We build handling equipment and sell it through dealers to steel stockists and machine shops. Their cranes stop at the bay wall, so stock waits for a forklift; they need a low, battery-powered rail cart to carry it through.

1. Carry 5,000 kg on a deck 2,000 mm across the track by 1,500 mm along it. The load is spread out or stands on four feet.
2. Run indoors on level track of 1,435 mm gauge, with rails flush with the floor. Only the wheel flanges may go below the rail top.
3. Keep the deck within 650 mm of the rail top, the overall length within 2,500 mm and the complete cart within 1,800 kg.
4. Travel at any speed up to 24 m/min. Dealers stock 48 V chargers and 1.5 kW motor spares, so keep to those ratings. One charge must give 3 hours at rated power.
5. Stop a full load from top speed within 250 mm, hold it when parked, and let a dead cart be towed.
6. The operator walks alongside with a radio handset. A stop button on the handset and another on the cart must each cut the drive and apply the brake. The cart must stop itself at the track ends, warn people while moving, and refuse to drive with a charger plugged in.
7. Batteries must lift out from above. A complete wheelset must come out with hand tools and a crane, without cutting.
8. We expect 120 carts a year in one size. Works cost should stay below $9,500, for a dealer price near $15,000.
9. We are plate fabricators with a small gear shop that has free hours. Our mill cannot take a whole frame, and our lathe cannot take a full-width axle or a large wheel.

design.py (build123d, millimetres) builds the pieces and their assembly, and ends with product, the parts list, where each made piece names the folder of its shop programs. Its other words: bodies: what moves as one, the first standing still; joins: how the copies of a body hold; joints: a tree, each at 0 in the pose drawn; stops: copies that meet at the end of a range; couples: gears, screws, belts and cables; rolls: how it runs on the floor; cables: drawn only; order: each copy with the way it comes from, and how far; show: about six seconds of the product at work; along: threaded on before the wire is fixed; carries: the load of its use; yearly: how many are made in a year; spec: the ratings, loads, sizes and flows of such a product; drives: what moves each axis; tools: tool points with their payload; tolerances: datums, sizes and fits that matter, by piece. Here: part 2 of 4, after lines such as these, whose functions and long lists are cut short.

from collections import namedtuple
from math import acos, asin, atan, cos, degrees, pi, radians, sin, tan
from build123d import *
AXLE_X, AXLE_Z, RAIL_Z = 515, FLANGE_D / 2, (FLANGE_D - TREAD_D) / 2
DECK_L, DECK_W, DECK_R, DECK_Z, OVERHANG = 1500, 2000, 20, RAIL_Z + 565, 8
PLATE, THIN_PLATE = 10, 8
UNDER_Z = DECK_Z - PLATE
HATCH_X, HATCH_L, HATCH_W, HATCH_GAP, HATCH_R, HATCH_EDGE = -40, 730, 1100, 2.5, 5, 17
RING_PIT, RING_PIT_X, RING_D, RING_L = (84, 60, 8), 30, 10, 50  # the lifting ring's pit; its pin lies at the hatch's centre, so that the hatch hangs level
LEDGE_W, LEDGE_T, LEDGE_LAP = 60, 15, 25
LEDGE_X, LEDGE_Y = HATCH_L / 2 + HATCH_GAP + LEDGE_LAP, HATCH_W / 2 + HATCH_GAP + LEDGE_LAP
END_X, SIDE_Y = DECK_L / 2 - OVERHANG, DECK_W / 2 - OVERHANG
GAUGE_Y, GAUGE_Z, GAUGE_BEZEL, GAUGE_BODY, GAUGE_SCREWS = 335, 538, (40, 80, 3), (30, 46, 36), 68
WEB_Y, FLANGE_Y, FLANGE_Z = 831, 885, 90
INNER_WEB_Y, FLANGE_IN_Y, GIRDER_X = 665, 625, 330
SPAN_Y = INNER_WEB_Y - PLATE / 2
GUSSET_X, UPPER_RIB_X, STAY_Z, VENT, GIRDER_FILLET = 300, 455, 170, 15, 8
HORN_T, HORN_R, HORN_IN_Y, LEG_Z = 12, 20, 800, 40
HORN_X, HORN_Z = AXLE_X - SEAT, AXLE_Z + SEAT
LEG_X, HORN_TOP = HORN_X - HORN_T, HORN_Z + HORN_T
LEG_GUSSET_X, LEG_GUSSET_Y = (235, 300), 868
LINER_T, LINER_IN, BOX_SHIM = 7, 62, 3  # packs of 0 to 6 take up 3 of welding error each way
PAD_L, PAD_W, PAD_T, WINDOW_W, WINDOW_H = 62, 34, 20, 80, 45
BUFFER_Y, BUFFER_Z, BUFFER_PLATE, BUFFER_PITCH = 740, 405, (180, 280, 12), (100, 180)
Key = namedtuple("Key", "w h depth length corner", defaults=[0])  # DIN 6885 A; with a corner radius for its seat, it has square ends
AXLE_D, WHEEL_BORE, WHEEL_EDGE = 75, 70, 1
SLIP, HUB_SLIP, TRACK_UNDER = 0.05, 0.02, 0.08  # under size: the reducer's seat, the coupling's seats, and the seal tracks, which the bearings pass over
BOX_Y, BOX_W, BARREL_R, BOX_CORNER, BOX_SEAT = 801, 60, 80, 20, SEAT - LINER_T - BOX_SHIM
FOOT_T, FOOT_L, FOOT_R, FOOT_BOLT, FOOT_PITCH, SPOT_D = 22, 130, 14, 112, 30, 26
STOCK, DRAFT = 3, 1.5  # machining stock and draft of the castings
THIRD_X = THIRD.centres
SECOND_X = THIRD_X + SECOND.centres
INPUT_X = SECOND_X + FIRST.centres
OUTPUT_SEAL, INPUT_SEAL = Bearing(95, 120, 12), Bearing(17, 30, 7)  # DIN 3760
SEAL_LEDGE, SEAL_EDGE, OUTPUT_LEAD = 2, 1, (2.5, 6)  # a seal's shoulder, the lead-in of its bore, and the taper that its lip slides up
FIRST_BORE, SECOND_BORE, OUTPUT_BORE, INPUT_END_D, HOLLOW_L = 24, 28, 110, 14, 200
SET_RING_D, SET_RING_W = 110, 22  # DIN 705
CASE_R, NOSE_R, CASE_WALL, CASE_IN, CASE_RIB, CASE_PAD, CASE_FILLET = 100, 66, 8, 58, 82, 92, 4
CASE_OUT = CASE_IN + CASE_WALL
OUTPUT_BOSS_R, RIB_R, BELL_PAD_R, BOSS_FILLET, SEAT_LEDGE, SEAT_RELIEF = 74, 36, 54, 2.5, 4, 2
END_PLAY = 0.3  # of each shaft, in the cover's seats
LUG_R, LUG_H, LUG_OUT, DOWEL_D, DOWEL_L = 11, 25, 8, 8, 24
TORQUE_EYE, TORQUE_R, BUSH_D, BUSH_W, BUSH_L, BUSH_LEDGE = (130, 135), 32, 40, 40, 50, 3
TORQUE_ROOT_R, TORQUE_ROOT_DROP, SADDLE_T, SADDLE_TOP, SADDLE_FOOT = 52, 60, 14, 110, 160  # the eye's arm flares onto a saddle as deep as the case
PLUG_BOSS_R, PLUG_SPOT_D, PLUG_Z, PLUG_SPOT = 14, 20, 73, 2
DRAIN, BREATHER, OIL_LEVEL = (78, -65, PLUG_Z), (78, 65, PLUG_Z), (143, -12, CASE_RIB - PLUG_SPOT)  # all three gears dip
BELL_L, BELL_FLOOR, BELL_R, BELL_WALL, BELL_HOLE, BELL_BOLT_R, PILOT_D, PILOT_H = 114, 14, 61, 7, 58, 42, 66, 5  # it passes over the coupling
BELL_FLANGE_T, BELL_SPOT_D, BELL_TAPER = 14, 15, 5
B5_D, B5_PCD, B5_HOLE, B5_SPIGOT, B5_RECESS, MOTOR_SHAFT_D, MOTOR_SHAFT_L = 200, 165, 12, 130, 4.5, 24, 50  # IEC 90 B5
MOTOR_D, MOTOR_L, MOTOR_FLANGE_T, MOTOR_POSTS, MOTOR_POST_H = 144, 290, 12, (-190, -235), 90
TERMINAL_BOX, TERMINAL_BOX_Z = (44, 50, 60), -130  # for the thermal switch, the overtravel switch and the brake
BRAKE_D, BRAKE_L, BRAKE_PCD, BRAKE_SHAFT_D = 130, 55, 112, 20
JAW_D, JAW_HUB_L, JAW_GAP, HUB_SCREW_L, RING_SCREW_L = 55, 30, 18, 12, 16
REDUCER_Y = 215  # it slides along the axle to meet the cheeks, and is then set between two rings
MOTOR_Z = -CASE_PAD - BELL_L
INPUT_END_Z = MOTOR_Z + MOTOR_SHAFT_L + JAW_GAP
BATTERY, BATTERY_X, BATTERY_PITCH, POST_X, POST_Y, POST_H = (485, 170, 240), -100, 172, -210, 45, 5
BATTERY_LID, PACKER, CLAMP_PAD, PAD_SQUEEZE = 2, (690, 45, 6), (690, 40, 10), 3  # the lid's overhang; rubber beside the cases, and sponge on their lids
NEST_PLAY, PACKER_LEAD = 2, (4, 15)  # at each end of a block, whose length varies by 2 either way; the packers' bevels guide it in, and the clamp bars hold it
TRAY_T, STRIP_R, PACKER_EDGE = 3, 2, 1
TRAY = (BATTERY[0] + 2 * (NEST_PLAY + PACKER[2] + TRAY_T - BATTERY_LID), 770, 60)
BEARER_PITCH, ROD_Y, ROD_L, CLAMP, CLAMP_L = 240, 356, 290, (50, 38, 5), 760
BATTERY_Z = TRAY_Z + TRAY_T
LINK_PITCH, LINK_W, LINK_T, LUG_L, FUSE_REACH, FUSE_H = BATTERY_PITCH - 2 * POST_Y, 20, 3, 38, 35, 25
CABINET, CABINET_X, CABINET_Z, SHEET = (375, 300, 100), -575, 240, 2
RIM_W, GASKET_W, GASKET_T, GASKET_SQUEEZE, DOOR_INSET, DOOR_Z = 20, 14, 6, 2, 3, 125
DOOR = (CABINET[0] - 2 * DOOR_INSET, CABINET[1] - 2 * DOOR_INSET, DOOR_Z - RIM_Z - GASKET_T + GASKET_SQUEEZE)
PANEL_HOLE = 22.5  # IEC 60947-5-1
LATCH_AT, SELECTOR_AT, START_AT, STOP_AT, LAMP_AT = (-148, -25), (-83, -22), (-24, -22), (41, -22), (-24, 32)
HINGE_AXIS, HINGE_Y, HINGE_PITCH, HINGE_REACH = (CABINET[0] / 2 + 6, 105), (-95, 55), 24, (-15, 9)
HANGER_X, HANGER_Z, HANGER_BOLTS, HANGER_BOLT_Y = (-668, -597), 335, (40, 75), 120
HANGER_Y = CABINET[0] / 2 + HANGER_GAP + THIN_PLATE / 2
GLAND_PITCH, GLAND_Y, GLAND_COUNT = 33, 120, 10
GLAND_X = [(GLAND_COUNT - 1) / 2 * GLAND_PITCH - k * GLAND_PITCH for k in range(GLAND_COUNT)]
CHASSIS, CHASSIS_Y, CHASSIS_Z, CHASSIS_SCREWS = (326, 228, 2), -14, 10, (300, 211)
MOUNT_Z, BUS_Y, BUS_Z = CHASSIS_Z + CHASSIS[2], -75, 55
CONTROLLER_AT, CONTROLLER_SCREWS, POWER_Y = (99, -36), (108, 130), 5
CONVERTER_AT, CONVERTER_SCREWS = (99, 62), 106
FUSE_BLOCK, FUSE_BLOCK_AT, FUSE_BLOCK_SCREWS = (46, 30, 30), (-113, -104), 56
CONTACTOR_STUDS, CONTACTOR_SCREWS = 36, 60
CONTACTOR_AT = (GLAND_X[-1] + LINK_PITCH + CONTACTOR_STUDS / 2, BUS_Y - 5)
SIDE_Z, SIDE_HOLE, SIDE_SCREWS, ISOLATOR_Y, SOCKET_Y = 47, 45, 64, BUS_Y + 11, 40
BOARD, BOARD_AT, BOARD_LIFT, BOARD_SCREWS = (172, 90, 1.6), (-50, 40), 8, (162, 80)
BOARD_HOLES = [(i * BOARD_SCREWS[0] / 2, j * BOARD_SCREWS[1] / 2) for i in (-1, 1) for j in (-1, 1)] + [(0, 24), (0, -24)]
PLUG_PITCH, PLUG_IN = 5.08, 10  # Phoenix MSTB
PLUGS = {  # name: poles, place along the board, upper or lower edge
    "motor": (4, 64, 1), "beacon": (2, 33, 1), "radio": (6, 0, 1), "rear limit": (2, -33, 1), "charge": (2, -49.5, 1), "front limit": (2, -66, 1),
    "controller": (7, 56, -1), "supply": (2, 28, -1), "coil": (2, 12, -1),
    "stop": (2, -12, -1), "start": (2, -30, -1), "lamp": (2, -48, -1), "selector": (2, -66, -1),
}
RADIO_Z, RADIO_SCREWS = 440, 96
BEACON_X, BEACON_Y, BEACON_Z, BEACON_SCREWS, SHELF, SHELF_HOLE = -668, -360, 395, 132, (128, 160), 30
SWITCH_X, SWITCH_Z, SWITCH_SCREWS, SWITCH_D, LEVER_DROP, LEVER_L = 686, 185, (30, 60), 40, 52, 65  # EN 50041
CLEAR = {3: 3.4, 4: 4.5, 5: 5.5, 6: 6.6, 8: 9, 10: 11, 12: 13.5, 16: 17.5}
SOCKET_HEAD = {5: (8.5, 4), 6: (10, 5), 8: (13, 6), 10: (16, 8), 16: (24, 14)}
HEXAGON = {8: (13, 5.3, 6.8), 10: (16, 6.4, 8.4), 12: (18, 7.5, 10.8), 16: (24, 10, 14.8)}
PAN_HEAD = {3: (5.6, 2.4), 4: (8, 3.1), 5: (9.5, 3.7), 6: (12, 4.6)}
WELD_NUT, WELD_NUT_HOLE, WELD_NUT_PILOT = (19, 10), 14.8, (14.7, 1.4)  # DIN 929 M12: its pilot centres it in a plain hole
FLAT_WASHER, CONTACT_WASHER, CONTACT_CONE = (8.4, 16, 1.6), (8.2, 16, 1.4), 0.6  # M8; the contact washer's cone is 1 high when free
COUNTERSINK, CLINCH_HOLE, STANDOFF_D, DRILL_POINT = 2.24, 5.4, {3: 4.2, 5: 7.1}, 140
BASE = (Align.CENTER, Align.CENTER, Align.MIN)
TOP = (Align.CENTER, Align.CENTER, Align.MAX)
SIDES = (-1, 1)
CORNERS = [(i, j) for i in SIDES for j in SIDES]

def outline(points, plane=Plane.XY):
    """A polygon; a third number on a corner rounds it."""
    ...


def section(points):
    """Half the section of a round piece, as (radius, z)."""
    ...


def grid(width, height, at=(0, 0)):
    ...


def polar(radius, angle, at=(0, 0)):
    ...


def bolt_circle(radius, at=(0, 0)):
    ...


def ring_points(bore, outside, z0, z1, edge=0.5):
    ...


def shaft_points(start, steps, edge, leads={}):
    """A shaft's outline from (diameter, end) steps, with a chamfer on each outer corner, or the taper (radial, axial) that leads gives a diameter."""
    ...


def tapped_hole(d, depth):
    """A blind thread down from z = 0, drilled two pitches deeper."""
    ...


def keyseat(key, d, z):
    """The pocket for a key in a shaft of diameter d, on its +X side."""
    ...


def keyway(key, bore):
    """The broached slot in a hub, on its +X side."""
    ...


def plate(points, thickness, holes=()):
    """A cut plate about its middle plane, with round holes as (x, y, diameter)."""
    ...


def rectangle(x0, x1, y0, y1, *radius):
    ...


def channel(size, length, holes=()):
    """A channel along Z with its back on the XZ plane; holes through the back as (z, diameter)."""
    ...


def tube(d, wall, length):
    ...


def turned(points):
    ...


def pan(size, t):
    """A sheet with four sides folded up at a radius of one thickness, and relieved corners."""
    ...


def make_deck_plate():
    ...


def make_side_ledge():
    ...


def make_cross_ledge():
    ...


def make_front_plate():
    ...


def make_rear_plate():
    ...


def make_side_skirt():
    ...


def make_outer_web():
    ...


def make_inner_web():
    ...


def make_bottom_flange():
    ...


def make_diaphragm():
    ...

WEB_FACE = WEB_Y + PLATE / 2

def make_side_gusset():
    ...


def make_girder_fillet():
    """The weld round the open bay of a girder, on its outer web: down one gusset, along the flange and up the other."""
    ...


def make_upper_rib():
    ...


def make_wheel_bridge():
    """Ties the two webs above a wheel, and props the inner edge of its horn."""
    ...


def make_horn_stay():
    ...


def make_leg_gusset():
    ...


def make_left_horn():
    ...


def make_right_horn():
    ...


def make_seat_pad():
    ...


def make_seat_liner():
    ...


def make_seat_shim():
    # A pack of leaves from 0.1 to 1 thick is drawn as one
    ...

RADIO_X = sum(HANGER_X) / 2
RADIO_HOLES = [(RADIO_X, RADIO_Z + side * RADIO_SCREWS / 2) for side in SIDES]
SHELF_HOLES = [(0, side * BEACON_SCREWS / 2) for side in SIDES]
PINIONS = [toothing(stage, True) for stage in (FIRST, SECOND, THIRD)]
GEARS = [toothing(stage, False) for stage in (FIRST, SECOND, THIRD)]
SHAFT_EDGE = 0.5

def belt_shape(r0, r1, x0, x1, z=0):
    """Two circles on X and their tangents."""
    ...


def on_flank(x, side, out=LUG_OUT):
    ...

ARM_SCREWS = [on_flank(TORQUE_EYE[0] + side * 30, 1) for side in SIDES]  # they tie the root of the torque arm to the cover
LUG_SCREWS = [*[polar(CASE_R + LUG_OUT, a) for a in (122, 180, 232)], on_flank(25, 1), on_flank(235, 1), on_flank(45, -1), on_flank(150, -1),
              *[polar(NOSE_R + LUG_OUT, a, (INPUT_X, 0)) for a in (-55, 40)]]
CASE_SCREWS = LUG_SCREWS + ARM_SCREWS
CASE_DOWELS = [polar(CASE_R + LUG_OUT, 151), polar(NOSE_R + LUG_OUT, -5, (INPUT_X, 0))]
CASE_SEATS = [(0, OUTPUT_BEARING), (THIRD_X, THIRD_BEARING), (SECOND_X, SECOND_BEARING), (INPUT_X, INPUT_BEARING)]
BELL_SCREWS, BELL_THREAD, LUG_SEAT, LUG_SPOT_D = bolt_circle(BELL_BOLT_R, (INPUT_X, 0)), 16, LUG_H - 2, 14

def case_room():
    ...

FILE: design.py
def case_blank(motor_side, stock=0):
    """The outside of one half of the gear case, rising along Z from the joint; with stock it is the pattern."""
    lean = tan(radians(DRAFT))
    with BuildPart() as part:
        with BuildSketch() as wall:
            add(belt_shape(CASE_R, NOSE_R, 0, INPUT_X))
            if motor_side:
                x = TORQUE_EYE[0]
                saddle = [on_flank(x + reach / 2, 1, out) for reach, out in ((SADDLE_FOOT, 0), (SADDLE_TOP, SADDLE_T), (-SADDLE_TOP, SADDLE_T), (-SADDLE_FOOT, 0))]
                Polygon((x, 0), *saddle, align=None)
                fillet([wall.vertices().sort_by_distance((*at, 0))[0] for at in saddle], 20)
        extrude(amount=CASE_OUT, taper=DRAFT)
        fillet(part.edges().group_by(Axis.Z)[-1], CASE_FILLET)
        extrude(belt_shape(RIB_R + 2, RIB_R - 4, OUTPUT_BOSS_R - 15, INPUT_X, CASE_OUT), CASE_RIB - CASE_OUT, taper=2 * DRAFT)
        pads = [((0, 0), OUTPUT_BOSS_R, CASE_PAD + stock)]
        pads += [((INPUT_X, 0), BELL_PAD_R, CASE_PAD + stock)] if motor_side else [(at[:2], PLUG_BOSS_R, PLUG_Z + PLUG_SPOT) for at in (DRAIN, BREATHER)]
        for at, r, top in pads:
            with Locations((*at, CASE_OUT)):
                Cone(r, r - (top - CASE_OUT) * lean, top - CASE_OUT, align=BASE)
        floor = part.faces().filter_by(Plane.XY).filter_by_position(Axis.Z, CASE_OUT - 1, CASE_OUT + 1)[0]
        fillet([edge for wire in floor.inner_wires() for edge in wire.edges()], BOSS_FILLET)
        for x, y in (LUG_SCREWS if motor_side else CASE_SCREWS) + CASE_DOWELS:
            inward = Vector(min(max(x, 0), INPUT_X) - x, -y).normalized()
            with BuildSketch():
                SlotCenterPoint(Vector(x, y) + inward * LUG_OUT, (x, y), 2 * LUG_R)
            extrude(amount=LUG_H, taper=DRAFT)
        if motor_side:
            with BuildSketch():
                with Locations(TORQUE_EYE):
                    add(belt_shape(TORQUE_ROOT_R, TORQUE_R, -TORQUE_ROOT_DROP, 0), rotation=90)
            extrude(amount=BUSH_W + BUSH_LEDGE, taper=DRAFT)
    return part.part


def seat_floor(bearing, motor_side):
    return CASE_IN + bearing.w + (0 if motor_side else END_PLAY)


def seat_points(bearing, floor, bore, end):
    """A bearing's seat from inside the case, with a lead-in, and the smaller bore behind it."""
    r = bearing.outer / 2
    return [(0, CASE_IN), (r + 1, CASE_IN), (r, CASE_IN + 1), (r, floor), (bore / 2, floor), (bore / 2, end), (0, end)]


def seal_seats(motor_side):
    """Each seal: its place, its size, and the mouth and shoulder of its bore."""
    mouths = [(0, OUTPUT_SEAL, CASE_PAD), *[(INPUT_X, INPUT_SEAL, CASE_PAD - PILOT_H)] * motor_side]
    return [(x, seal, mouth, mouth - SEAL_EDGE - seal.w) for x, seal, mouth in mouths]


def seat_bores(motor_side):
    """Each seat: its place, its bearing, and the diameter and end of what lies behind the bearing."""
    through = {x: seal.outer - 2 * SEAL_LEDGE for x, seal, *_ in seal_seats(motor_side)}
    return [(x, b, through[x], CASE_PAD) if x in through else (x, b, b.outer - 2 * SEAT_LEDGE, CASE_IN + b.w + SEAT_RELIEF) for x, b in CASE_SEATS]


def led_hole(d, mouth, floor, edge, *below):
    """A bore along Z with a lead-in at its mouth; below continues its section from the floor."""
    return turned([(0, mouth), (d / 2 + edge, mouth), (d / 2, mouth + (edge if floor > mouth else -edge)), (d / 2, floor), *(below or [(0, floor)])])


DOWEL_EDGE, DOWEL_DRILL, DOWEL_FLOOR = 0.5, DOWEL_D - 0.2, DOWEL_L / 2 + 1
# The cover has a round hole for one dowel, and for the other a slot that points at it and takes up the error in their distance
DOWEL_SLOT_L, DOWEL_SLOT_W, DOWEL_SLOT_DEPTH = DOWEL_D + 1, DOWEL_D + 0.04, DOWEL_L / 2 + 2
DOWEL_SLOT = Plane(CASE_DOWELS[1], x_dir=Vector(CASE_DOWELS[0]) - Vector(CASE_DOWELS[1]))


def case_half(motor_side):
    with BuildPart() as part:
        add(case_blank(motor_side))
        add(case_room(), mode=Mode.SUBTRACT)
        for x, bearing, bore, end in seat_bores(motor_side):
            with Locations((x, 0)):
                add(turned(seat_points(bearing, seat_floor(bearing, motor_side), bore, end)), mode=Mode.SUBTRACT)
        for x, seal, mouth, shoulder in seal_seats(motor_side):
            with Locations((x, 0)):
                add(led_hole(seal.outer, mouth, shoulder, SEAL_EDGE), mode=Mode.SUBTRACT)
    return part.part


def make_gear_case():
    r, ledge = DOWEL_DRILL / 2, BUSH_D / 2 - BUSH_LEDGE
    with BuildPart() as part:
        add(case_half(True))
        with Locations(*CASE_DOWELS):
            add(led_hole(DOWEL_D, 0, DOWEL_L / 2, DOWEL_EDGE, (r, DOWEL_L / 2), (r, DOWEL_FLOOR), (0, DOWEL_FLOOR + r / tan(radians(DRILL_POINT / 2)))), mode=Mode.SUBTRACT)
        with Locations(*LUG_SCREWS):
            Hole(8 / 2, LUG_H)
        with Locations(*[Plane((x, y, 0), z_dir=(0, 0, -1)) for x, y in ARM_SCREWS]):
            add(tapped_hole(8, LUG_H), mode=Mode.SUBTRACT)
        with Locations((INPUT_X, 0)):
            add(led_hole(PILOT_D, CASE_PAD, CASE_PAD - PILOT_H, SHAFT_EDGE), mode=Mode.SUBTRACT)
        with Locations(*[(x, y, CASE_PAD) for x, y in BELL_SCREWS]):
            add(tapped_hole(8, BELL_THREAD), mode=Mode.SUBTRACT)
        with Locations(TORQUE_EYE):
            add(led_hole(BUSH_D, 0, BUSH_W, SEAL_EDGE, (ledge, BUSH_W), (ledge, BUSH_W + BUSH_LEDGE), (0, BUSH_W + BUSH_LEDGE)), mode=Mode.SUBTRACT)
        mirror(about=Plane.XY, mode=Mode.REPLACE)
    return part.part


def make_gear_cover():
    with BuildPart() as part:
        add(case_half(False))
        with Locations(CASE_DOWELS[0]):
            add(led_hole(DOWEL_D, 0, LUG_H, DOWEL_EDGE), mode=Mode.SUBTRACT)
        with BuildSketch(DOWEL_SLOT):
            SlotOverall(DOWEL_SLOT_L, DOWEL_SLOT_W)
        extrude(amount=DOWEL_SLOT_DEPTH, mode=Mode.SUBTRACT)
        chamfer(part.edges(Select.LAST).group_by(Axis.Z)[0], DOWEL_EDGE)
        with Locations(CASE_DOWELS[1]):
            Hole(DOWEL_DRILL / 2, LUG_H)
        with Locations(*CASE_SCREWS):
            Hole(CLEAR[8] / 2, LUG_H)
        with Locations(*[(x, y, LUG_SEAT) for x, y in CASE_SCREWS]):
            Cylinder(LUG_SPOT_D / 2, 3, align=BASE, mode=Mode.SUBTRACT)
        with Locations(DRAIN, OIL_LEVEL, BREATHER):
            Cylinder(PLUG_SPOT_D / 2, 3, align=BASE, mode=Mode.SUBTRACT)
            Hole(12 / 2, CASE_RIB - CASE_IN)  # M12 x 1.5
    return part.part


BELL_NECK, BELL_SEAT = BELL_L - BELL_FLANGE_T, BELL_FLOOR - 2
BELL_PILOT_R = PILOT_D / 2 - 0.03
BELL_FOOT = [(BELL_HOLE / 2, 1 - PILOT_H), (BELL_PILOT_R - 1, 1 - PILOT_H), (BELL_PILOT_R, 2 - PILOT_H), (BELL_PILOT_R, 0), (BELL_R, 0)]
BELL_MOUTH = [(B5_SPIGOT / 2 + 1, BELL_L), (B5_SPIGOT / 2, BELL_L - 1), (B5_SPIGOT / 2, BELL_L - B5_RECESS), (BELL_R + BELL_TAPER - BELL_WALL, BELL_L - B5_RECESS)]
BELL_OUTSIDE = [(BELL_R + BELL_TAPER, BELL_NECK, 6), (B5_D / 2 - 0.5, BELL_NECK, 2), (B5_D / 2, BELL_L)]
BELL_INSIDE = [(BELL_R - BELL_WALL, BELL_FLOOR, 4), (BELL_HOLE / 2, BELL_FLOOR)]


def make_motor_bell():
    with BuildPart() as part:
        revolve(section(BELL_FOOT + BELL_OUTSIDE + BELL_MOUTH + BELL_INSIDE), Axis.Z)
        with Locations(*[(x, y, BELL_SEAT) for x, y in bolt_circle(BELL_BOLT_R)]):
            Hole(CLEAR[8] / 2, BELL_FLOOR)
            Cylinder(BELL_SPOT_D / 2, 3, align=BASE, mode=Mode.SUBTRACT)
        with Locations(*[(x, y, BELL_L) for x, y in bolt_circle(B5_PCD / 2)]):
            Hole(10 / 2, BELL_FLANGE_T + 1)  # M10
    return part.part


# ======== Battery tray and control box
TRAY_HOLES = grid(BEARER_PITCH, 2 * ROD_Y)


def make_battery_tray():
    with BuildPart() as part:
        add(pan(TRAY, TRAY_T))
        with Locations(*TRAY_HOLES):
            Hole(CLEAR[10] / 2)
    return part.part


def make_clamp_bar():
    return channel(CLAMP, CLAMP_L, [(side * ROD_Y, CLEAR[10]) for side in SIDES])


PACKER_SECTION = [(0, 0), (0, PACKER_EDGE - PACKER[1]), (PACKER_EDGE, -PACKER[1]), (PACKER[2] - PACKER_EDGE, -PACKER[1]), (PACKER[2], PACKER_EDGE - PACKER[1]),
                  (PACKER[2], -PACKER_LEAD[1]), (PACKER[2] - PACKER_LEAD[0], 0)]


def make_battery_packer():
    """An extruded profile along Z, glued level with the tray's rim: X away from the wall, Y up."""
    return plate(PACKER_SECTION, PACKER[0])


def make_clamp_pad():
    length, width, t = CLAMP_PAD
    return plate(rectangle(-length / 2, length / 2, -width / 2, width / 2, STRIP_R), t)


def make_link_bar():
    with BuildPart() as part:
        with BuildSketch():
            SlotCenterToCenter(LINK_PITCH, LINK_W)
            with GridLocations(LINK_PITCH, 0, 2, 1):
                Circle(CLEAR[8] / 2, mode=Mode.SUBTRACT)
        extrude(amount=LINK_T / 2, both=True)
    return part.part


# Holes in the two side walls of a pan, as (side, y, z, diameter)
CHASSIS_HOLES = grid(*CHASSIS_SCREWS, (0, CHASSIS_Y))
CABINET_BACK = [(x, GLAND_Y, 16.2) for x in GLAND_X] + [(x, y, STANDOFF_D[5]) for x, y in CHASSIS_HOLES]
HINGE_SCREW_Y = [y + side * HINGE_PITCH / 2 for y in HINGE_Y for side in SIDES]
SIDE_SCREW_Y = [y + side * SIDE_SCREWS / 2 for y in (ISOLATOR_Y, SOCKET_Y) for side in SIDES]
CABINET_SIDES = [*[(side, HANGER_BOLT_Y, z, CLEAR[8]) for side in SIDES for z in HANGER_BOLTS],
                 *[(1, y, HINGE_AXIS[1] + HINGE_REACH[0], CLINCH_HOLE) for y in HINGE_SCREW_Y],
                 *[(-1, y, SIDE_Z, SIDE_HOLE) for y in (ISOLATOR_Y, SOCKET_Y)], *[(-1, y, SIDE_Z, CLINCH_HOLE) for y in SIDE_SCREW_Y]]
DOOR_FRONT = [(-x, y, PANEL_HOLE) for x, y in (LATCH_AT, SELECTOR_AT, START_AT, STOP_AT, LAMP_AT)]
DOOR_SIDES = [(-1, y, DOOR_Z - HINGE_AXIS[1] - HINGE_REACH[1], CLINCH_HOLE) for y in HINGE_SCREW_Y]


def pierced_pan(size, floor_holes, wall_holes):
    # The corners are TIG welded shut after folding; they are drawn as folded
    with BuildPart() as part:
        add(pan(size, SHEET))
        for x, y, d in floor_holes:
            with Locations((x, y)):
                Hole(d / 2, 2 * SHEET)
        for side, y, z, d in wall_holes:
            with Locations(Plane.YZ.offset(side * size[0] / 2) * Pos(y, z)):
                Hole(d / 2, 2 * SHEET)
    return part.part


def make_control_box():
    return pierced_pan(CABINET, CABINET_BACK, CABINET_SIDES)


def make_box_door():
    return pierced_pan(DOOR, DOOR_FRONT, DOOR_SIDES)


def flat_frame(border, thickness):
    with BuildPart() as part:
        with BuildSketch():
            RectangleRounded(*CABINET[:2], 2)
            RectangleRounded(CABINET[0] - 2 * border, CABINET[1] - 2 * border, 5, mode=Mode.SUBTRACT)
        extrude(amount=thickness / 2, both=True)
    return part.part


def make_box_rim():
    return flat_frame(RIM_W, SHEET)


def make_door_gasket():
    return flat_frame(GASKET_W, GASKET_T)


BOARD_POSTS = [(BOARD_AT[0] + x, BOARD_AT[1] + y) for x, y in BOARD_HOLES]
CONTROLLER_HOLES = grid(*CONTROLLER_SCREWS, CONTROLLER_AT)
CONVERTER_HOLES = [(CONVERTER_AT[0] + side * CONVERTER_SCREWS / 2, CONVERTER_AT[1]) for side in SIDES]
CONTACTOR_HOLES = [(CONTACTOR_AT[0], CONTACTOR_AT[1] + side * CONTACTOR_SCREWS / 2) for side in SIDES]
FUSE_BLOCK_HOLES = [(FUSE_BLOCK_AT[0] + side * FUSE_BLOCK_SCREWS / 2, FUSE_BLOCK_AT[1]) for side in SIDES]
UNIT_HOLES = CONTROLLER_HOLES + CONVERTER_HOLES + CONTACTOR_HOLES + FUSE_BLOCK_HOLES


def make_mounting_plate():
    holes = [*[(x, y, CLEAR[5]) for x, y in CHASSIS_HOLES], *[(x, y, STANDOFF_D[3]) for x, y in BOARD_POSTS], *[(x, y, CLINCH_HOLE) for x, y in UNIT_HOLES]]
    return plate(rectangle(-CHASSIS[0] / 2, CHASSIS[0] / 2, CHASSIS_Y - CHASSIS[1] / 2, CHASSIS_Y + CHASSIS[1] / 2, 5), CHASSIS[2], holes)


def make_relay_board():
    with BuildPart() as part:
        with BuildSketch():
            Rectangle(*BOARD[:2])
            with Locations(*BOARD_HOLES):
                Circle(3.2 / 2, mode=Mode.SUBTRACT)
        extrude(amount=BOARD[2])
    return part.part


# ======== Standard parts
def hexagon(across_flats, z=0):
    with BuildSketch(Plane.XY.offset(z)) as sketch:
        RegularPolygon(across_flats / 2, 6, major_radius=False)
    return sketch.sketch


def shank(d, length):
    return [(0, -length), (d / 2 - 0.5, -length), (d / 2, 0.5 - length)]


def socket_screw(d, length):
    head, key = SOCKET_HEAD[d]
    with BuildPart() as part:
        revolve(section([*shank(d, length), (d / 2, 0), (head / 2, 0), (head / 2, 0.9 * d), (head / 2 - 0.1 * d, d), (0, d)]), Axis.Z)
        extrude(hexagon(key, d), -0.55 * d, mode=Mode.SUBTRACT)
    return part.part


def set_screw(d, length):
    with BuildPart() as part:
        revolve(section([*shank(d, length), (d / 2, 0), (0, 0)]), Axis.Z)
        extrude(hexagon(d / 2), -0.4 * length, mode=Mode.SUBTRACT)
    return part.part


def countersunk_screw(d, length):
    head = COUNTERSINK * d / 2
    with BuildPart() as part:
        revolve(section([*shank(d, length), (d / 2, d / 2 - head), (head, 0), (0, 0)]), Axis.Z)
        extrude(hexagon(round(0.63 * d)), -0.4 * d, mode=Mode.SUBTRACT)
    return part.part


def hex_bolt(d, length):
    flats, head, _ = HEXAGON[d]
    with BuildPart() as part:
        revolve(section([*shank(d, length), (d / 2, 0), (0, 0)]), Axis.Z)
        extrude(hexagon(flats), head)
    return part.part


def pan_screw(d, length):
    head, height = PAN_HEAD[d]
    with BuildPart() as part:
        revolve(section([*shank(d, length), (d / 2, 0), (head / 2, 0), (head / 2, height, height / 2), (0, height)]), Axis.Z)
        with Locations((0, 0, height)):
            for angle in (0, 90):
                Box(d, d / 5, height / 2, rotation=(0, 0, angle), align=TOP, mode=Mode.SUBTRACT)
    return part.part


def nut(d, flats=None, height=None):
    with BuildPart() as part:
        extrude(hexagon(flats or HEXAGON[d][0]), height or HEXAGON[d][2])
        Hole(d / 2)
    return part.part


def make_weld_nut():
    flats, height = WELD_NUT
    with BuildPart() as part:
        extrude(hexagon(flats), height)
        Cylinder(WELD_NUT_PILOT[0] / 2, WELD_NUT_PILOT[1], align=TOP)
        Hole(12 / 2)
    return part.part


def locking_nut(d):
    flats, _, height = HEXAGON[d]
    with BuildPart() as part:
        extrude(hexagon(flats), height)
        with Locations((0, 0, height)):
            Cone(0.47 * flats, 0.4 * flats, 0.3 * d, align=BASE)
        Hole(d / 2)
    return part.part


def ring(bore, outside, height):
    return tube(outside, (outside - bore) / 2, height)


def make_contact_washer():
    """As fitted: 6 kN press its cone 0.4 flatter, so the joint keeps its clamp when the copper beds in."""
    r, R, t, land = CONTACT_WASHER[0] / 2, CONTACT_WASHER[1] / 2, CONTACT_WASHER[2], 1
    return turned([(r, CONTACT_CONE), (R - land, 0), (R, 0), (R, t), (r + land, t + CONTACT_CONE), (r, t + CONTACT_CONE)])


def parallel_key(key):
    with BuildPart() as part:
        with BuildSketch(Plane.YZ):
            if key.corner:
                Rectangle(key.w, key.length)
            else:
                SlotOverall(key.length, key.w, rotation=90)
        extrude(amount=key.h)
    return part.part


def race(bearing):
    return bearing.d + 0.32 * (bearing.outer - bearing.d)


def inner_ring(bearing):
    return ring(bearing.d, race(bearing), bearing.w)


def outer_ring(bearing):
    return ring(race(bearing) + 0.6, bearing.outer, bearing.w)


def raceway(bearing, kind, play=0):
    """The room that the balls, the rollers, or the two rows of barrels sweep."""
    wall = (bearing.outer - bearing.d) / 2
    with BuildPart() as room:
        with Locations((0, 0, bearing.w / 2)):
            if kind == "barrel":
                Sphere(bearing.outer / 2 - 0.22 * wall + play)
            elif kind == "roller":
                Cylinder(bearing.outer / 2 - 0.22 * wall + play, bearing.w - 6 + 2 * play)
            else:
                Torus(bearing.d / 2 + wall / 2, 0.28 * wall + play)
    return room.part


def rolling_set(bearing, kind):
    """The inner ring with its rolling elements."""
    with BuildPart() as part:
        add(raceway(bearing, kind))
        add(ring(bearing.d, bearing.outer, bearing.w - 6).moved(lift(3)), mode=Mode.INTERSECT)
        add(inner_ring(bearing))
    return part.part


def outer_race(bearing, kind):
    with BuildPart() as part:
        add(ring(bearing.d + bearing.outer - race(bearing), bearing.outer, bearing.w))
        add(raceway(bearing, kind, 0.05), mode=Mode.SUBTRACT)
    return part.part


def lip_seal(seal, track):
    r, R, w = track / 2, seal.outer / 2, seal.w
    return turned([(R, 0), (R, w), (r + 1, w), (r, w / 3), (r + 1, 0), (r + 2.5, 0), (r + 2.5, w - 2), (R - 2, w - 2), (R - 2, 0)])


def radial(r, z):
    """Where a set screw stands, opposite the key, with its top at radius r."""
    return Plane((-r, 0, z), z_dir=(-1, 0, 0)).location


def make_set_ring():
    with BuildPart() as part:
        revolve(section(ring_points(AXLE_D, SET_RING_D, -SET_RING_W / 2, SET_RING_W / 2, 1)), Axis.Z)
        with Locations(radial(SET_RING_D / 2, 0)):
            Hole(12 / 2, SET_RING_D / 4)
    return part.part


def hex_fitting(d, length, flats, height, top):
    """A threaded fitting: its shank, a hexagon, and a round top as (radius, z) points."""
    with BuildPart() as part:
        revolve(section([*shank(d, length), (d / 2, 0), *top]), Axis.Z)
        extrude(hexagon(flats), height)
    return part.part


def make_clinch_nut():
    return turned([(2, -0.9), (CLINCH_HOLE / 2, -0.9), (CLINCH_HOLE / 2, 0), (3.95, 0), (3.95, 2), (2, 2)])


def make_cable_gland():
    with BuildPart() as part:
        add(hex_fitting(16, 8, 19, 3.5, [(7.6, 5.5), (10.6, 5.5), (10.6, 19), (7.6, 25), (0, 25)]))
        Hole(10.2 / 2)
    return part.part


def make_ring_pan():
    """The floor of the lifting ring's pit, welded under the hatch, with a strap over the ring's pin, which lies along Y."""
    length, width, corner = RING_PIT
    with BuildPart() as part:
        for edge, depth, mode in ((8, 12, Mode.ADD), (0, RING_D / 2, Mode.SUBTRACT)):
            with BuildSketch():
                with Locations((RING_PIT_X, 0)):
                    RectangleRounded(length + 2 * edge, width + 2 * edge, corner + edge)
            extrude(amount=-depth, mode=mode)
        with Locations((0, 0, -RING_D / 2)):
            Box(17, 18, RING_D / 2 + 8, align=BASE)
        Cylinder(RING_D / 2 + 0.1, 18, rotation=(90, 0, 0), mode=Mode.SUBTRACT)
    return part.part


def make_lifting_ring():
    """Folded flat, with its bow toward +X."""
    with BuildPart() as part:
        with BuildLine() as path:
            FilletPolyline((0, -20), (RING_L, -20), (RING_L, 20), (0, 20), radius=18)
        with BuildSketch(Plane.YZ):
            with Locations((-20, 0)):
                Circle(RING_D / 2 - 0.5)
        sweep(path=path.wire())
        Cylinder(RING_D / 2, 52, rotation=(90, 0, 0))
    return part.part


def make_torque_bush():
    lip = (BUSH_L - BUSH_W) / 2
    return turned([(8.1, -lip), (11, -lip), (11, 0), (BUSH_D / 2, 0), (BUSH_D / 2, BUSH_W), (11, BUSH_W), (11, BUSH_W + lip), (8.1, BUSH_W + lip)])


def cable_bush(d, length):
    r = d / 2
    return turned([(r - 1.5, -length), (r, -length), (r, 0), (r + 3, 0), (r + 3, 4), (r - 1.5, 4, 2)])


# ======== Bought drive units
def jaw_wedges(first, count, angle):
    """Sectors of the coupling's jaw ring."""
    with BuildSketch() as sketch:
        for k in range(count):
            middle = first + k * 360 / count
            Polygon((0, 0), polar(JAW_D, middle - angle / 2), polar(JAW_D, middle + angle / 2), align=None)
        Circle(JAW_D / 2, mode=Mode.INTERSECT)
        Circle(14, mode=Mode.SUBTRACT)
    return sketch.sketch


def jaw_hub(bore, key, first):
    """A hub that slides on by hand, and is held by its key and a set screw."""
    with BuildPart() as part:
        Cylinder(JAW_D / 2, JAW_HUB_L, align=TOP)
        extrude(jaw_wedges(first, 3, 36), JAW_GAP - 2)
        Hole(bore / 2)
        extrude(keyway(key, bore), -JAW_HUB_L, mode=Mode.SUBTRACT)
        with Locations(radial(JAW_D / 2, -JAW_HUB_L / 2)):
            Hole(6 / 2, JAW_D / 2)
    return part.part


def make_spider():
    with BuildPart() as part:
        extrude(jaw_wedges(30, 6, 24), JAW_GAP)
        add(ring(20, 28, JAW_GAP))
    return part.part


def make_motor_stator():
    r, bore = MOTOR_D / 2, 47
    with BuildPart() as part:
        revolve(section([(13, 3.5), (B5_SPIGOT / 2 - 0.02, 3.5), (B5_SPIGOT / 2 - 0.02, 0), (B5_D / 2, 0), (B5_D / 2, -MOTOR_FLANGE_T), (r, -MOTOR_FLANGE_T),
                         (r, -40), (r - 2, -40), (r - 2, -215), (r, -215), (r, -MOTOR_L, 5), (13, -MOTOR_L), (13, 25 - MOTOR_L), (bore, 25 - MOTOR_L), (bore, -25), (13, -25)]), Axis.Z)
        with Locations(*bolt_circle(B5_PCD / 2)):
            Hole(B5_HOLE / 2, MOTOR_FLANGE_T)
        for angle in (0, 90, 180, 270):  # brush caps
            with Locations(Plane((*polar(r - 4, angle), -268), z_dir=(*polar(1, angle), 0))):
                Cylinder(13, 9, align=BASE)
        for z in MOTOR_POSTS:
            with Locations(Plane((0, MOTOR_POST_H, z), z_dir=(0, 1, 0))):
                Cylinder(11, MOTOR_POST_H - r + 6, align=TOP)
                Hole(4, 14)
        with Locations((-r, 0, TERMINAL_BOX_Z)):
            Box(*TERMINAL_BOX)
        with Locations(*[(x, y, -MOTOR_L) for x, y in BRAKE_HOLES]):
            Hole(3, 14)
    return part.part


MOTOR_KEY, BRAKE_KEY = Key(8, 7, 4, 40), Key(6, 6, 3.5, 16)
BRAKE_HOLES = [polar(BRAKE_PCD / 2, a) for a in (30, 150, 270)]


def make_motor_rotor():
    steps = [(BRAKE_SHAFT_D, -MOTOR_L - 2), (25.8, 28 - MOTOR_L), (60, -215), (92, -45), (40, -26), (25.8, 0), (MOTOR_SHAFT_D - HUB_SLIP, MOTOR_SHAFT_L)]
    with BuildPart() as part:
        revolve(section(shaft_points(-MOTOR_L - 26, steps, 0.5)), Axis.Z)
        add(keyseat(MOTOR_KEY, MOTOR_SHAFT_D, MOTOR_SHAFT_L / 2))
        add(keyseat(BRAKE_KEY, BRAKE_SHAFT_D, -MOTOR_L - 14))
    return part.part


def make_brake_magnet():
    r = BRAKE_D / 2
    with BuildPart() as part:
        revolve(section([(18, 0), (r, 0), (r, 24), (r - 1.5, 24), (r - 1.5, 26), (r, 26), (r, BRAKE_L, 3), (18, BRAKE_L), (18, 16), (49, 16), (49, 6), (18, 6)]), Axis.Z)
        with Locations(*[(x, -y) for x, y in BRAKE_HOLES]):
            Hole(CLEAR[6] / 2)
        with Locations(Plane((0, 4 - r, 38), z_dir=(0, -1, 0))):  # hand release
            Cylinder(5, 70, align=BASE)
            with Locations((0, 0, 70)):
                Sphere(12)
    return part.part


def make_brake_disc():
    r = BRAKE_SHAFT_D / 2
    with BuildPart() as part:
        revolve(section([(r, 2), (17, 2), (17, 6.1), (48, 6.1), (48, 15.9), (17, 15.9), (17, 24), (r, 24)]), Axis.Z)
        extrude(keyway(BRAKE_KEY, BRAKE_SHAFT_D), 24, mode=Mode.SUBTRACT)
    return part.part

# ======== Bought electrical units
def add_posts(part, places, top, height):
    """Adds terminal posts with M8 threads."""
    with BuildPart() as posts:
        add(part)
        with Locations(*[(x, y, top) for x, y in places]):
            Cylinder(9, height, align=TOP)
            Hole(4, 14)
    return posts.part


def footed_unit(size, foot, holes, hole_d=CLEAR[4], foot_t=4):
    """A case with rounded corners on a mounting foot."""
    with BuildPart() as part:
        with BuildSketch():
            RectangleRounded(*size[:2], 4)
        extrude(amount=size[2])
        fillet(part.edges().group_by(Axis.Z)[-1], 2)
        with BuildSketch():
            RectangleRounded(*foot, 4)
            with Locations(*holes):
                Circle(hole_d / 2, mode=Mode.SUBTRACT)
        extrude(amount=foot_t)
    return part.part


def about(at, places):
    return [(x - at[0], y - at[1]) for x, y in places]


BATTERY_POSTS, POST_TOP = [(POST_X, side * POST_Y) for side in SIDES], BATTERY[2] + POST_H
POST_Z = BUS_Z - MOUNT_Z
CONTROLLER_POSTS = [*[(x, POWER_Y) for x in GLAND_X[:3]], (CONTACTOR_AT[0] + CONTACTOR_STUDS / 2 + LINK_PITCH, BUS_Y)]
CONTACTOR_POSTS = [(CONTACTOR_AT[0] + side * CONTACTOR_STUDS / 2, BUS_Y) for side in SIDES]
ISOLATOR_POSTS = [(GLAND_X[-1], BUS_Y), (GLAND_X[-1], 2 * ISOLATOR_Y - BUS_Y)]


def make_battery():
    length, width, height = BATTERY
    with BuildPart() as part:
        with BuildSketch():
            RectangleRounded(length - 2 * BATTERY_LID, width - 2 * BATTERY_LID, 6)
        extrude(amount=height - 25)
        with BuildSketch(Plane.XY.offset(height)):
            RectangleRounded(length, width, 8)
        extrude(amount=-25)
        with Locations((0, 0, height)), GridLocations(55, 0, 3, 1):  # vent caps
            Cylinder(12, 2, align=BASE)
    return add_posts(part.part, BATTERY_POSTS, POST_TOP, POST_H)


def make_battery_fuse():
    with BuildPart() as part:
        with BuildSketch():
            SlotCenterPoint((FUSE_REACH / 2, 0), (0, 0), LINK_W)
            Circle(CLEAR[8] / 2, mode=Mode.SUBTRACT)
        extrude(amount=LINK_T)
        with Locations((FUSE_REACH, 0)):
            Box(24, 24, FUSE_H - 3, align=BASE)
    return add_posts(part.part, [(FUSE_REACH, 0)], FUSE_H, 3)


def make_cable_lug():
    with BuildPart() as part:
        with BuildSketch():
            SlotCenterPoint((8, 0), (0, 0), 15)
            Circle(8.4 / 2, mode=Mode.SUBTRACT)
        extrude(amount=LINK_T)
        with Locations(Plane((14, 0, 5.5), z_dir=(1, 0, 0))):
            Cylinder(5.5, LUG_L - 14, align=BASE)
    return part.part


def make_motor_controller():
    case = footed_unit((120, 114, 36), (122, 144), about(CONTROLLER_AT, CONTROLLER_HOLES))
    return add_posts(case, about(CONTROLLER_AT, CONTROLLER_POSTS), POST_Z, POST_Z - 36)


def make_line_contactor():
    case = footed_unit((60, 44, 38), (24, 72), about(CONTACTOR_AT, CONTACTOR_HOLES))
    return add_posts(case, about(CONTACTOR_AT, CONTACTOR_POSTS), POST_Z, POST_Z - 38)


def make_converter():
    return footed_unit((92, 40, 26), (118, 24), about(CONVERTER_AT, CONVERTER_HOLES))


def make_fuse_block():
    return footed_unit(FUSE_BLOCK, (FUSE_BLOCK_SCREWS + 10, 20), about(FUSE_BLOCK_AT, FUSE_BLOCK_HOLES))


def make_radio_receiver():
    with BuildPart() as part:
        add(footed_unit((64, 80, 38), (24, 110), about((RADIO_X, RADIO_Z), RADIO_HOLES)))
        with Locations(Plane((22, -40, 26), z_dir=(0, -1, 0))):  # aerial
            Cylinder(4, 80, align=BASE)
    return part.part


def side_unit(inside):
    """A unit that passes through the box's side wall from outside: X along its flange, Z outward."""
    with BuildPart() as part:
        with BuildSketch():
            RectangleRounded(SIDE_SCREWS + 14, 52, 12)
            with GridLocations(SIDE_SCREWS, 0, 2, 1):
                Circle(CLEAR[4] / 2, mode=Mode.SUBTRACT)
        extrude(amount=3)
        Cylinder(SIDE_HOLE / 2 - 0.5, inside, align=TOP)
        Cylinder(22, 16, align=BASE)
    return part.part


ISOLATOR_REACH = CABINET[0] / 2 + GLAND_X[-1]


def make_isolator():
    rise = BUS_Z - SIDE_Z
    with BuildPart() as part:
        add(side_unit(24))
        Box(40, 2 * rise, ISOLATOR_REACH + 12, align=TOP)
        with Locations(*[Plane((y - ISOLATOR_Y, -rise, -ISOLATOR_REACH), z_dir=(0, -1, 0)) for _, y in ISOLATOR_POSTS]):
            Hole(4, 14)
        with Locations((0, 0, 16)):  # handle
            Box(50, 10, 18, align=BASE)
    return part.part


LID_AXIS = (26, 19)  # of the socket's lid, in Y and Z


def make_charge_socket():
    with BuildPart() as part:
        add(side_unit(20))
        with Locations((0, 0, 16)):
            with GridLocations(16, 0, 2, 1):
                Hole(4, 14)
            with Locations((0, -12)):  # the plug's pin that opens the interlock switch
                Hole(2, 10)
        for side in SIDES:
            extrude(outline([(20, 3), (26, 3), (30, 15), (30, 23, 3), (22.5, 23, 3), (22.5, 15), (20, 15)], Plane.YZ.offset(side * 6.2)), 4, dir=(side, 0, 0))
        with Locations((0, *LID_AXIS)):
            Cylinder(1.5, 20, rotation=(0, 90, 0))
    return part.part


def make_socket_lid():
    with BuildPart() as part:
        with BuildSketch(Plane.XY.offset(16)):
            Circle(22)
            Rectangle(12, 2 * LID_AXIS[0])
        extrude(amount=3)
        with Locations((0, *LID_AXIS)):
            Cylinder(3, 12, rotation=(0, 90, 0))
            Cylinder(1.6, 12, rotation=(0, 90, 0), mode=Mode.SUBTRACT)
    return part.part


def make_charge_gauge():
    with BuildPart() as part:
        Box(*GAUGE_BODY, align=TOP)
        with BuildSketch():
            RectangleRounded(*GAUGE_BEZEL[:2], 2)
            with GridLocations(0, GAUGE_SCREWS, 1, 2):
                Circle(CLEAR[4] / 2, mode=Mode.SUBTRACT)
        extrude(amount=GAUGE_BEZEL[2])
    return part.part


def board_plug(poles):
    """A header and its keyed screw plug; the lead leaves along +Y."""
    with BuildPart() as part:
        with Locations((0, PLUG_IN - 6)):
            Box(poles * PLUG_PITCH + 2, 12, 8.6, align=BASE)
        with Locations((0, PLUG_IN + 5)):
            Box(poles * PLUG_PITCH, 10, 15, align=BASE)
        with Locations((0, PLUG_IN + 5, 15)), GridLocations(PLUG_PITCH, 0, poles, 1):
            Hole(1.8, 3)
    return part.part


PANEL_DEPTH, BUTTON_TRAVEL = 42, 4


def panel_barrel(bezel_d, bezel_h, bore=14):
    """The fixed part of a 22 mm panel device, with the bore for its plunger."""
    return turned([(0, -PANEL_DEPTH), (10, -PANEL_DEPTH), (10, -16), (11, -16), (11, 0), (bezel_d / 2, 0), (bezel_d / 2, 1.5), (14.5, 1.5), (14.5, bezel_h - 1),
                   (13.5, bezel_h), (bore / 2, bezel_h), (bore / 2, -BUTTON_TRAVEL), (0, -BUTTON_TRAVEL)])


def make_selector_knob():
    with BuildPart() as part:
        revolve(section([(0, -BUTTON_TRAVEL), (6.9, -BUTTON_TRAVEL), (6.9, 12), (12, 12), (12, 16), (0, 16)]), Axis.Z)
        with BuildSketch(Plane.XY.offset(16)):
            SlotOverall(28, 8, rotation=90)
        extrude(amount=14)
    return part.part


def make_latch_body():
    with BuildPart() as part:
        with BuildSketch():
            RectangleRounded(26, 92, 5)
        extrude(amount=5)
        Cylinder(11, LATCH_DEPTH - 3, align=TOP)
        Hole(12.2 / 2)
    return part.part


LATCH_DEPTH, CAM_T, CAM_L, CAM_RAMP = DOOR_Z - CABINET[2], 4, 34, 22


def make_latch_handle():
    with BuildPart() as part:
        revolve(section([(0, 5), (6, 5), (6, -LATCH_DEPTH), (0, -LATCH_DEPTH)]), Axis.Z)
        with BuildSketch(Plane.XY.offset(5)):
            RectangleRounded(16, 80, 5)
        extrude(amount=7)
        with Locations((0, 0, -LATCH_DEPTH)):
            Box(8, 8, CAM_T, align=TOP)
        with Locations((0, 0, -LATCH_DEPTH - CAM_T)):
            Hole(5 / 2, 12)
    return part.part


def make_latch_cam():
    """Its tongue is ramped along both sides and round its tip, and draws the door onto its gasket."""
    r, ramp = 9, GASKET_SQUEEZE + 1
    with BuildPart() as part:
        with BuildSketch():
            SlotCenterPoint(((r - CAM_L) / 2, 0), (0, 0), 2 * r)
        extrude(amount=CAM_T - ramp)
        extrude(part.faces().sort_by(Axis.Z)[-1], ramp, taper=90 - CAM_RAMP)
        Cylinder(r - 1, CAM_T, align=BASE)
        Box(8.1, 8.1, 2 * CAM_T, mode=Mode.SUBTRACT)
    return part.part


def hinge_leaf(moving):
    """One leaf of the door's hinge about its pin, which lies along Z; X points away from the box, Y to its back."""
    face = (DOOR[0] if moving else CABINET[0]) / 2 - HINGE_AXIS[0]
    way, screw = (-1, -HINGE_REACH[1]) if moving else (1, -HINGE_REACH[0])
    with BuildPart() as part:
        extrude(outline(rectangle(face, face + 3, way * 4.5, screw + way * 7)), 20, both=True)
        with BuildSketch(*([Plane.XY.offset(-9.8)] if moving else [Plane.XY.offset(10), Plane.XY.offset(-20)])):
            Circle(4)
            Polygon((0, 0), (face, way * 4.5), (face + 3, way * 5.5), (0, way * 4), align=None)
        extrude(amount=19.6 if moving else 10)
        if moving:
            Hole(2.05)
        else:
            Cylinder(2, 40)
        with Locations(*[Plane((face, screw, side * HINGE_PITCH / 2), z_dir=(1, 0, 0)) for side in SIDES]):
            Hole(CLEAR[4] / 2, 3)
    return part.part


def make_beacon_base():
    with BuildPart() as part:
        revolve(section([(0, 0), (52, 0), (52, 40), (57, 40), (57, 50), (0, 50)]), Axis.Z)
        with BuildSketch():
            SlotCenterToCenter(BEACON_SCREWS, 20, rotation=90)
            with Locations(*SHELF_HOLES):
                Circle(CLEAR[6] / 2, mode=Mode.SUBTRACT)
        extrude(amount=6)
    return part.part


def make_beacon_cage():
    with BuildPart() as rib:
        with BuildLine(Plane.XZ) as path:
            FilletPolyline((53, 51), (53, 172), (16, 172), radius=34)
        with BuildSketch(Plane.XY.offset(51)):
            with Locations((53, 0)):
                Circle(1.7)
        sweep(path=path.wire())
    with BuildPart() as part:
        revolve(section(rectangle(49, 57, 50, 53)), Axis.Z)
        with PolarLocations(0, 6, start_angle=15):
            add(rib.part)
        for radius, z in ((53, 85), (53, 125), (16, 172)):
            revolve(section(rectangle(radius - 2.5, radius + 2.5, z - 2.2, z + 2.2)), Axis.Z)
    return part.part


def make_limit_switch():
    with BuildPart() as part:
        with BuildSketch():
            RectangleRounded(40, 70, 3)
            with GridLocations(*SWITCH_SCREWS, 2, 2):
                Circle(CLEAR[5] / 2, mode=Mode.SUBTRACT)
        extrude(amount=SWITCH_D)
        with Locations((0, -LEVER_DROP + 1, 4)):
            Box(30, 32, SWITCH_D - 4, align=BASE)
        with Locations(Plane((0, 35, SWITCH_D / 2), z_dir=(0, 1, 0))):  # gland
            Cylinder(11, 24, align=BASE)
        with Locations((0, -LEVER_DROP, SWITCH_D)):
            Hole(7.2 / 2, 20)
    return part.part


def make_switch_lever():
    with BuildPart() as part:
        Cylinder(3.5, 23, align=TOP)
        with BuildSketch():
            SlotCenterPoint((0, -LEVER_L / 2), (0, 0), 12)
        extrude(amount=5)
        with Locations((0, -LEVER_L, 5)):
            Cylinder(9, 8, align=BASE)
    return part.part


# ======== Places
X, Y, UP = Vector(1, 0, 0), Vector(0, 1, 0), Vector(0, 0, 1)
FLIP = Rot(180, 0, 0)


def frame(at, z_dir, x_dir=None):
    return Plane(at, x_dir=x_dir, z_dir=z_dir).location


def upright(x, y, way, z=0):
    """A plate on edge: its X along way, its Y up."""
    return frame((x, y, z), way.cross(UP), way)


def spin(angle):
    return Rot(0, 0, angle)


def lift(z):
    return Pos(0, 0, z)


def point(place, *at):
    return list((place * Pos(*at)).position)


def heading(place, *way):
    return list((place * Pos(*way)).position - place.position)


def key_place(key, d, z):
    return Pos(d / 2 - key.depth, 0, z)


def meshed(gear, gear_angle, pinion):
    """The angle at which a pinion's teeth stand in the gaps of its gear."""
    return (180 + (180 - gear.count * (gear_angle + gear.twist / 2)) / pinion.count - pinion.twist / 2) % (360 / pinion.count)


AXLES = [frame((i * AXLE_X, 0, AXLE_Z), j * Y, UP) for i, j in CORNERS]
BOXES = [frame((i * AXLE_X, j * BOX_Y, AXLE_Z), j * Y, -i * X if i == j else UP) for i, j in CORNERS]
HORNS = [upright(i * AXLE_X, j * HORN_IN_Y, i * X, AXLE_Z) for i, j in CORNERS]
LINERS = [*[frame((i * AXLE_X, j * (BOX_Y + BOX_W / 2), HORN_Z), -UP, i * X) for i, j in CORNERS],
          *[frame((i * HORN_X, j * (BOX_Y + BOX_W / 2), AXLE_Z), i * X, -UP) for i, j in CORNERS]]
SET_RINGS = [AXLES[3] * lift(REDUCER_Y + side * (HOLLOW_L + SET_RING_W) / 2) for side in SIDES]
BUFFERS = [frame((i * END_X, j * BUFFER_Y, BUFFER_Z), i * X, i * Y) for i, j in CORNERS]
HATCH = Pos(HATCH_X, 0, DECK_Z)
RING = HATCH * lift(-PLATE) * spin(180)
REDUCER = frame((AXLE_X, REDUCER_Y, AXLE_Z), Y, -X)
OUTPUT_ANGLE = 90
THIRD_ANGLE = meshed(GEARS[2], OUTPUT_ANGLE, PINIONS[2])
SECOND_ANGLE = meshed(GEARS[1], THIRD_ANGLE, PINIONS[1])
INPUT_ANGLE = meshed(GEARS[0], SECOND_ANGLE, PINIONS[0])
OUTPUT_AT, THIRD_AT = REDUCER * spin(OUTPUT_ANGLE), REDUCER * Pos(THIRD_X, 0) * spin(THIRD_ANGLE)
SECOND_AT, INPUT_AT = REDUCER * Pos(SECOND_X, 0) * spin(SECOND_ANGLE), REDUCER * Pos(INPUT_X, 0) * spin(INPUT_ANGLE)
BELL, MOTOR = REDUCER * Pos(INPUT_X, 0, -CASE_PAD) * FLIP, REDUCER * Pos(INPUT_X, 0, MOTOR_Z)
BRAKE = MOTOR * lift(-MOTOR_L) * FLIP
INPUT_HUB, MOTOR_HUB = INPUT_AT * lift(INPUT_END_Z) * FLIP, INPUT_AT * lift(INPUT_END_Z - JAW_GAP)
HUB_SCREWS = [hub * radial((d - HUB_SLIP) / 2 + HUB_SCREW_L, -JAW_HUB_L / 2) for hub, d in ((INPUT_HUB, INPUT_END_D), (MOTOR_HUB, MOTOR_SHAFT_D))]
EYE = REDUCER * Pos(*TORQUE_EYE, -BUSH_W / 2)
BATTERIES = [Pos(BATTERY_X, (k - 1.5) * BATTERY_PITCH, BATTERY_Z) for k in range(4)]
RODS = [Pos(BATTERY_X + x, y) for x, y in TRAY_HOLES]
CLAMP_Z = BATTERY_Z + BATTERY[2] + CLAMP_PAD[2] - PAD_SQUEEZE + CLAMP[2]
FUSE = BATTERIES[3] * Pos(*BATTERY_POSTS[1], POST_TOP) * spin(90)
CONTROL = frame((CABINET_X, 0, CABINET_Z), -X, -Y)
PANEL, MOUNT = CONTROL * lift(DOOR_Z), CONTROL * lift(MOUNT_Z)
PCB = MOUNT * Pos(*BOARD_AT, BOARD_LIFT - CHASSIS[2])
PLUG_AT = {name: PCB * Pos(x, edge * (BOARD[1] / 2 - PLUG_IN), BOARD[2]) * spin(90 - 90 * edge) for name, (_, x, edge) in PLUGS.items()}
LATCH, SELECTOR, START, STOP, LAMP = [PANEL * Pos(*at) for at in (LATCH_AT, SELECTOR_AT, START_AT, STOP_AT, LAMP_AT)]
HINGES = [CONTROL * frame((HINGE_AXIS[0], y, HINGE_AXIS[1]), Y, X) for y in HINGE_Y]
ISOLATOR, SOCKET = [CONTROL * frame((-CABINET[0] / 2, y, SIDE_Z), -X, Y) for y in (ISOLATOR_Y, SOCKET_Y)]
GLANDS = [CONTROL * Pos(x, GLAND_Y) * FLIP for x in GLAND_X]
RADIO = upright(RADIO_X, HANGER_Y + THIN_PLATE / 2, -X, RADIO_Z)
METER = upright(-END_X, GAUGE_Y, -Y, GAUGE_Z)
BEACON = Pos(BEACON_X, BEACON_Y, BEACON_Z) * FLIP
SWITCHES = [*[upright(i * SWITCH_X, SPAN_Y - THIN_PLATE, X, SWITCH_Z) for i in SIDES], upright(SWITCH_X, THIN_PLATE - SPAN_Y, -X, SWITCH_Z)]  # front, rear, overtravel
LEVERS = [place * Pos(0, -LEVER_DROP, SWITCH_D + 3) for place in SWITCHES]


def wall_place(size, side, y, z, inside=False):
    """On a side wall of the box or its door, with Z pointing away from the sheet."""
    return CONTROL * frame((side * (size[0] / 2 - SHEET * inside), y, z), (-side if inside else side) * X, Y)


HINGE_SPOTS = [(size, 1, y, HINGE_AXIS[1] + reach) for size, reach in zip((CABINET, DOOR), HINGE_REACH) for y in HINGE_SCREW_Y]
WALL_SPOTS = HINGE_SPOTS + [(CABINET, -1, y, SIDE_Z) for y in SIDE_SCREW_Y]
HANGER_SPOTS = [(CABINET, side, HANGER_BOLT_Y, z) for side in SIDES for z in HANGER_BOLTS]

# The M8 terminals: those under link bars, and those under cable lugs, each lug pointing along its X
BATTERY_LINKS = [place * Pos(POST_X, BATTERY_PITCH / 2, POST_TOP) * spin(90) for place in BATTERIES[:3]]
BUS_LINKS = [CONTROL * Pos(x + LINK_PITCH / 2, BUS_Y, BUS_Z) for x, _ in (ISOLATOR_POSTS[0], CONTACTOR_POSTS[1])]
LUGS = {
    "armature 1": CONTROL * Pos(*CONTROLLER_POSTS[0], BUS_Z) * spin(90),
    "armature 2": CONTROL * Pos(*CONTROLLER_POSTS[1], BUS_Z) * spin(90),
    "controller minus": CONTROL * Pos(*CONTROLLER_POSTS[2], BUS_Z) * spin(90),
    "isolator plus": CONTROL * Pos(*ISOLATOR_POSTS[1], BUS_Z) * spin(90),
    "motor 1": MOTOR * frame((0, MOTOR_POST_H, MOTOR_POSTS[0]), Y, -X),
    "motor 2": MOTOR * frame((0, MOTOR_POST_H, MOTOR_POSTS[1]), Y, -X),
    "battery minus": BATTERIES[0] * Pos(*BATTERY_POSTS[0], POST_TOP) * spin(180),
    "battery plus": FUSE * Pos(FUSE_REACH, 0, FUSE_H) * spin(90),
}
TERMINALS = [*LUGS.values(), *[link * Pos(side * LINK_PITCH / 2, 0) for link in BUS_LINKS + BATTERY_LINKS for side in SIDES], FUSE]
TERMINAL_STACK = LINK_T + FLAT_WASHER[2] + CONTACT_WASHER[2] + CONTACT_CONE


def put(piece, *places):
    return [place * piece for place in places]


def bearing_places(shaft, bearing):
    return shaft * lift(-CASE_IN - bearing.w), shaft * lift(CASE_IN)


if __name__ == "__main__":
    assembly = Compound(children=[
        *put(make_deck_plate(), lift(DECK_Z - PLATE / 2)),  # Deck plate
        *put(make_side_ledge(), *[Pos(HATCH_X, j * (LEDGE_Y - LEDGE_W / 2), UNDER_Z - LEDGE_T / 2) * spin(90 - 90 * j) for j in SIDES]),  # Side ledge
        *put(make_cross_ledge(), *[Pos(HATCH_X + i * (LEDGE_X - LEDGE_W / 2), 0, UNDER_Z - LEDGE_T / 2) * spin(90) for i in SIDES]),  # Cross ledge
        *put(make_front_plate(), upright(PLATE / 2 - END_X, 0, Y)),  # Front plate
        *put(make_rear_plate(), upright(END_X - PLATE / 2, 0, Y)),  # Rear plate
        *put(make_side_skirt(), *[upright(0, j * (SIDE_Y - THIN_PLATE / 2), X) for j in SIDES]),  # Side skirt
        *put(make_outer_web(), *[upright(0, j * WEB_Y, X) for j in SIDES]),  # Outer web
        *put(make_inner_web(), *[upright(0, j * INNER_WEB_Y, X) for j in SIDES]),  # Inner web
        *put(make_bottom_flange(), *[Pos(0, j * WEB_Y, FLANGE_Z + PLATE / 2) * spin(90 - 90 * j) for j in SIDES]),  # Bottom flange
        *put(make_diaphragm(), *[upright(k * GUSSET_X, j * (WEB_Y + INNER_WEB_Y) / 2, Y) for j in SIDES for k in (-1, 0, 1)]),  # Diaphragm
        *put(make_side_gusset(), *[upright(i * GUSSET_X, 0, j * Y) for i, j in CORNERS]),  # Side gusset
        *put(make_girder_fillet(), *[upright(0, j * WEB_FACE, -j * X) for j in SIDES]),  # Girder fillet
        *put(make_upper_rib(), *[upright(i * UPPER_RIB_X, 0, j * Y) for i, j in CORNERS]),  # Upper rib
        *put(make_wheel_bridge(), *[upright(i * UPPER_RIB_X, 0, j * Y) for i, j in CORNERS]),  # Wheel bridge
        *put(make_horn_stay(), *[Pos(i * (LEG_X + GUSSET_X + PLATE / 2) / 2, j * WEB_FACE, STAY_Z) * spin(90 - 90 * j) for i, j in CORNERS]),  # Horn stay
        *put(make_leg_gusset(), *[upright(0, j * LEG_GUSSET_Y, i * X) for i, j in CORNERS]),  # Leg gusset
        *put(make_left_horn(), HORNS[0], HORNS[3]),  # Left horn
        *put(make_right_horn(), HORNS[1], HORNS[2]),  # Right horn
        *put(make_seat_pad(), *[frame((i * (AXLE_X + FOOT_BOLT), j * (BOX_Y + BOX_W / 2), HORN_TOP + PAD_T / 2), UP, Y) for i, j in CORNERS]),  # Seat pad
        *put(make_seat_pad(), *[upright(i * (LEG_X - PAD_T / 2), j * (BOX_Y + BOX_W / 2), Y, AXLE_Z - FOOT_BOLT) for i, j in CORNERS]),  # Seat pad
        *put(make_seat_liner(), *[place * lift(LINER_T / 2) for place in LINERS]),  # Seat liner
        *put(make_seat_shim(), *[place * lift(LINER_T + BOX_SHIM / 2) for place in LINERS]),  # Seat shim
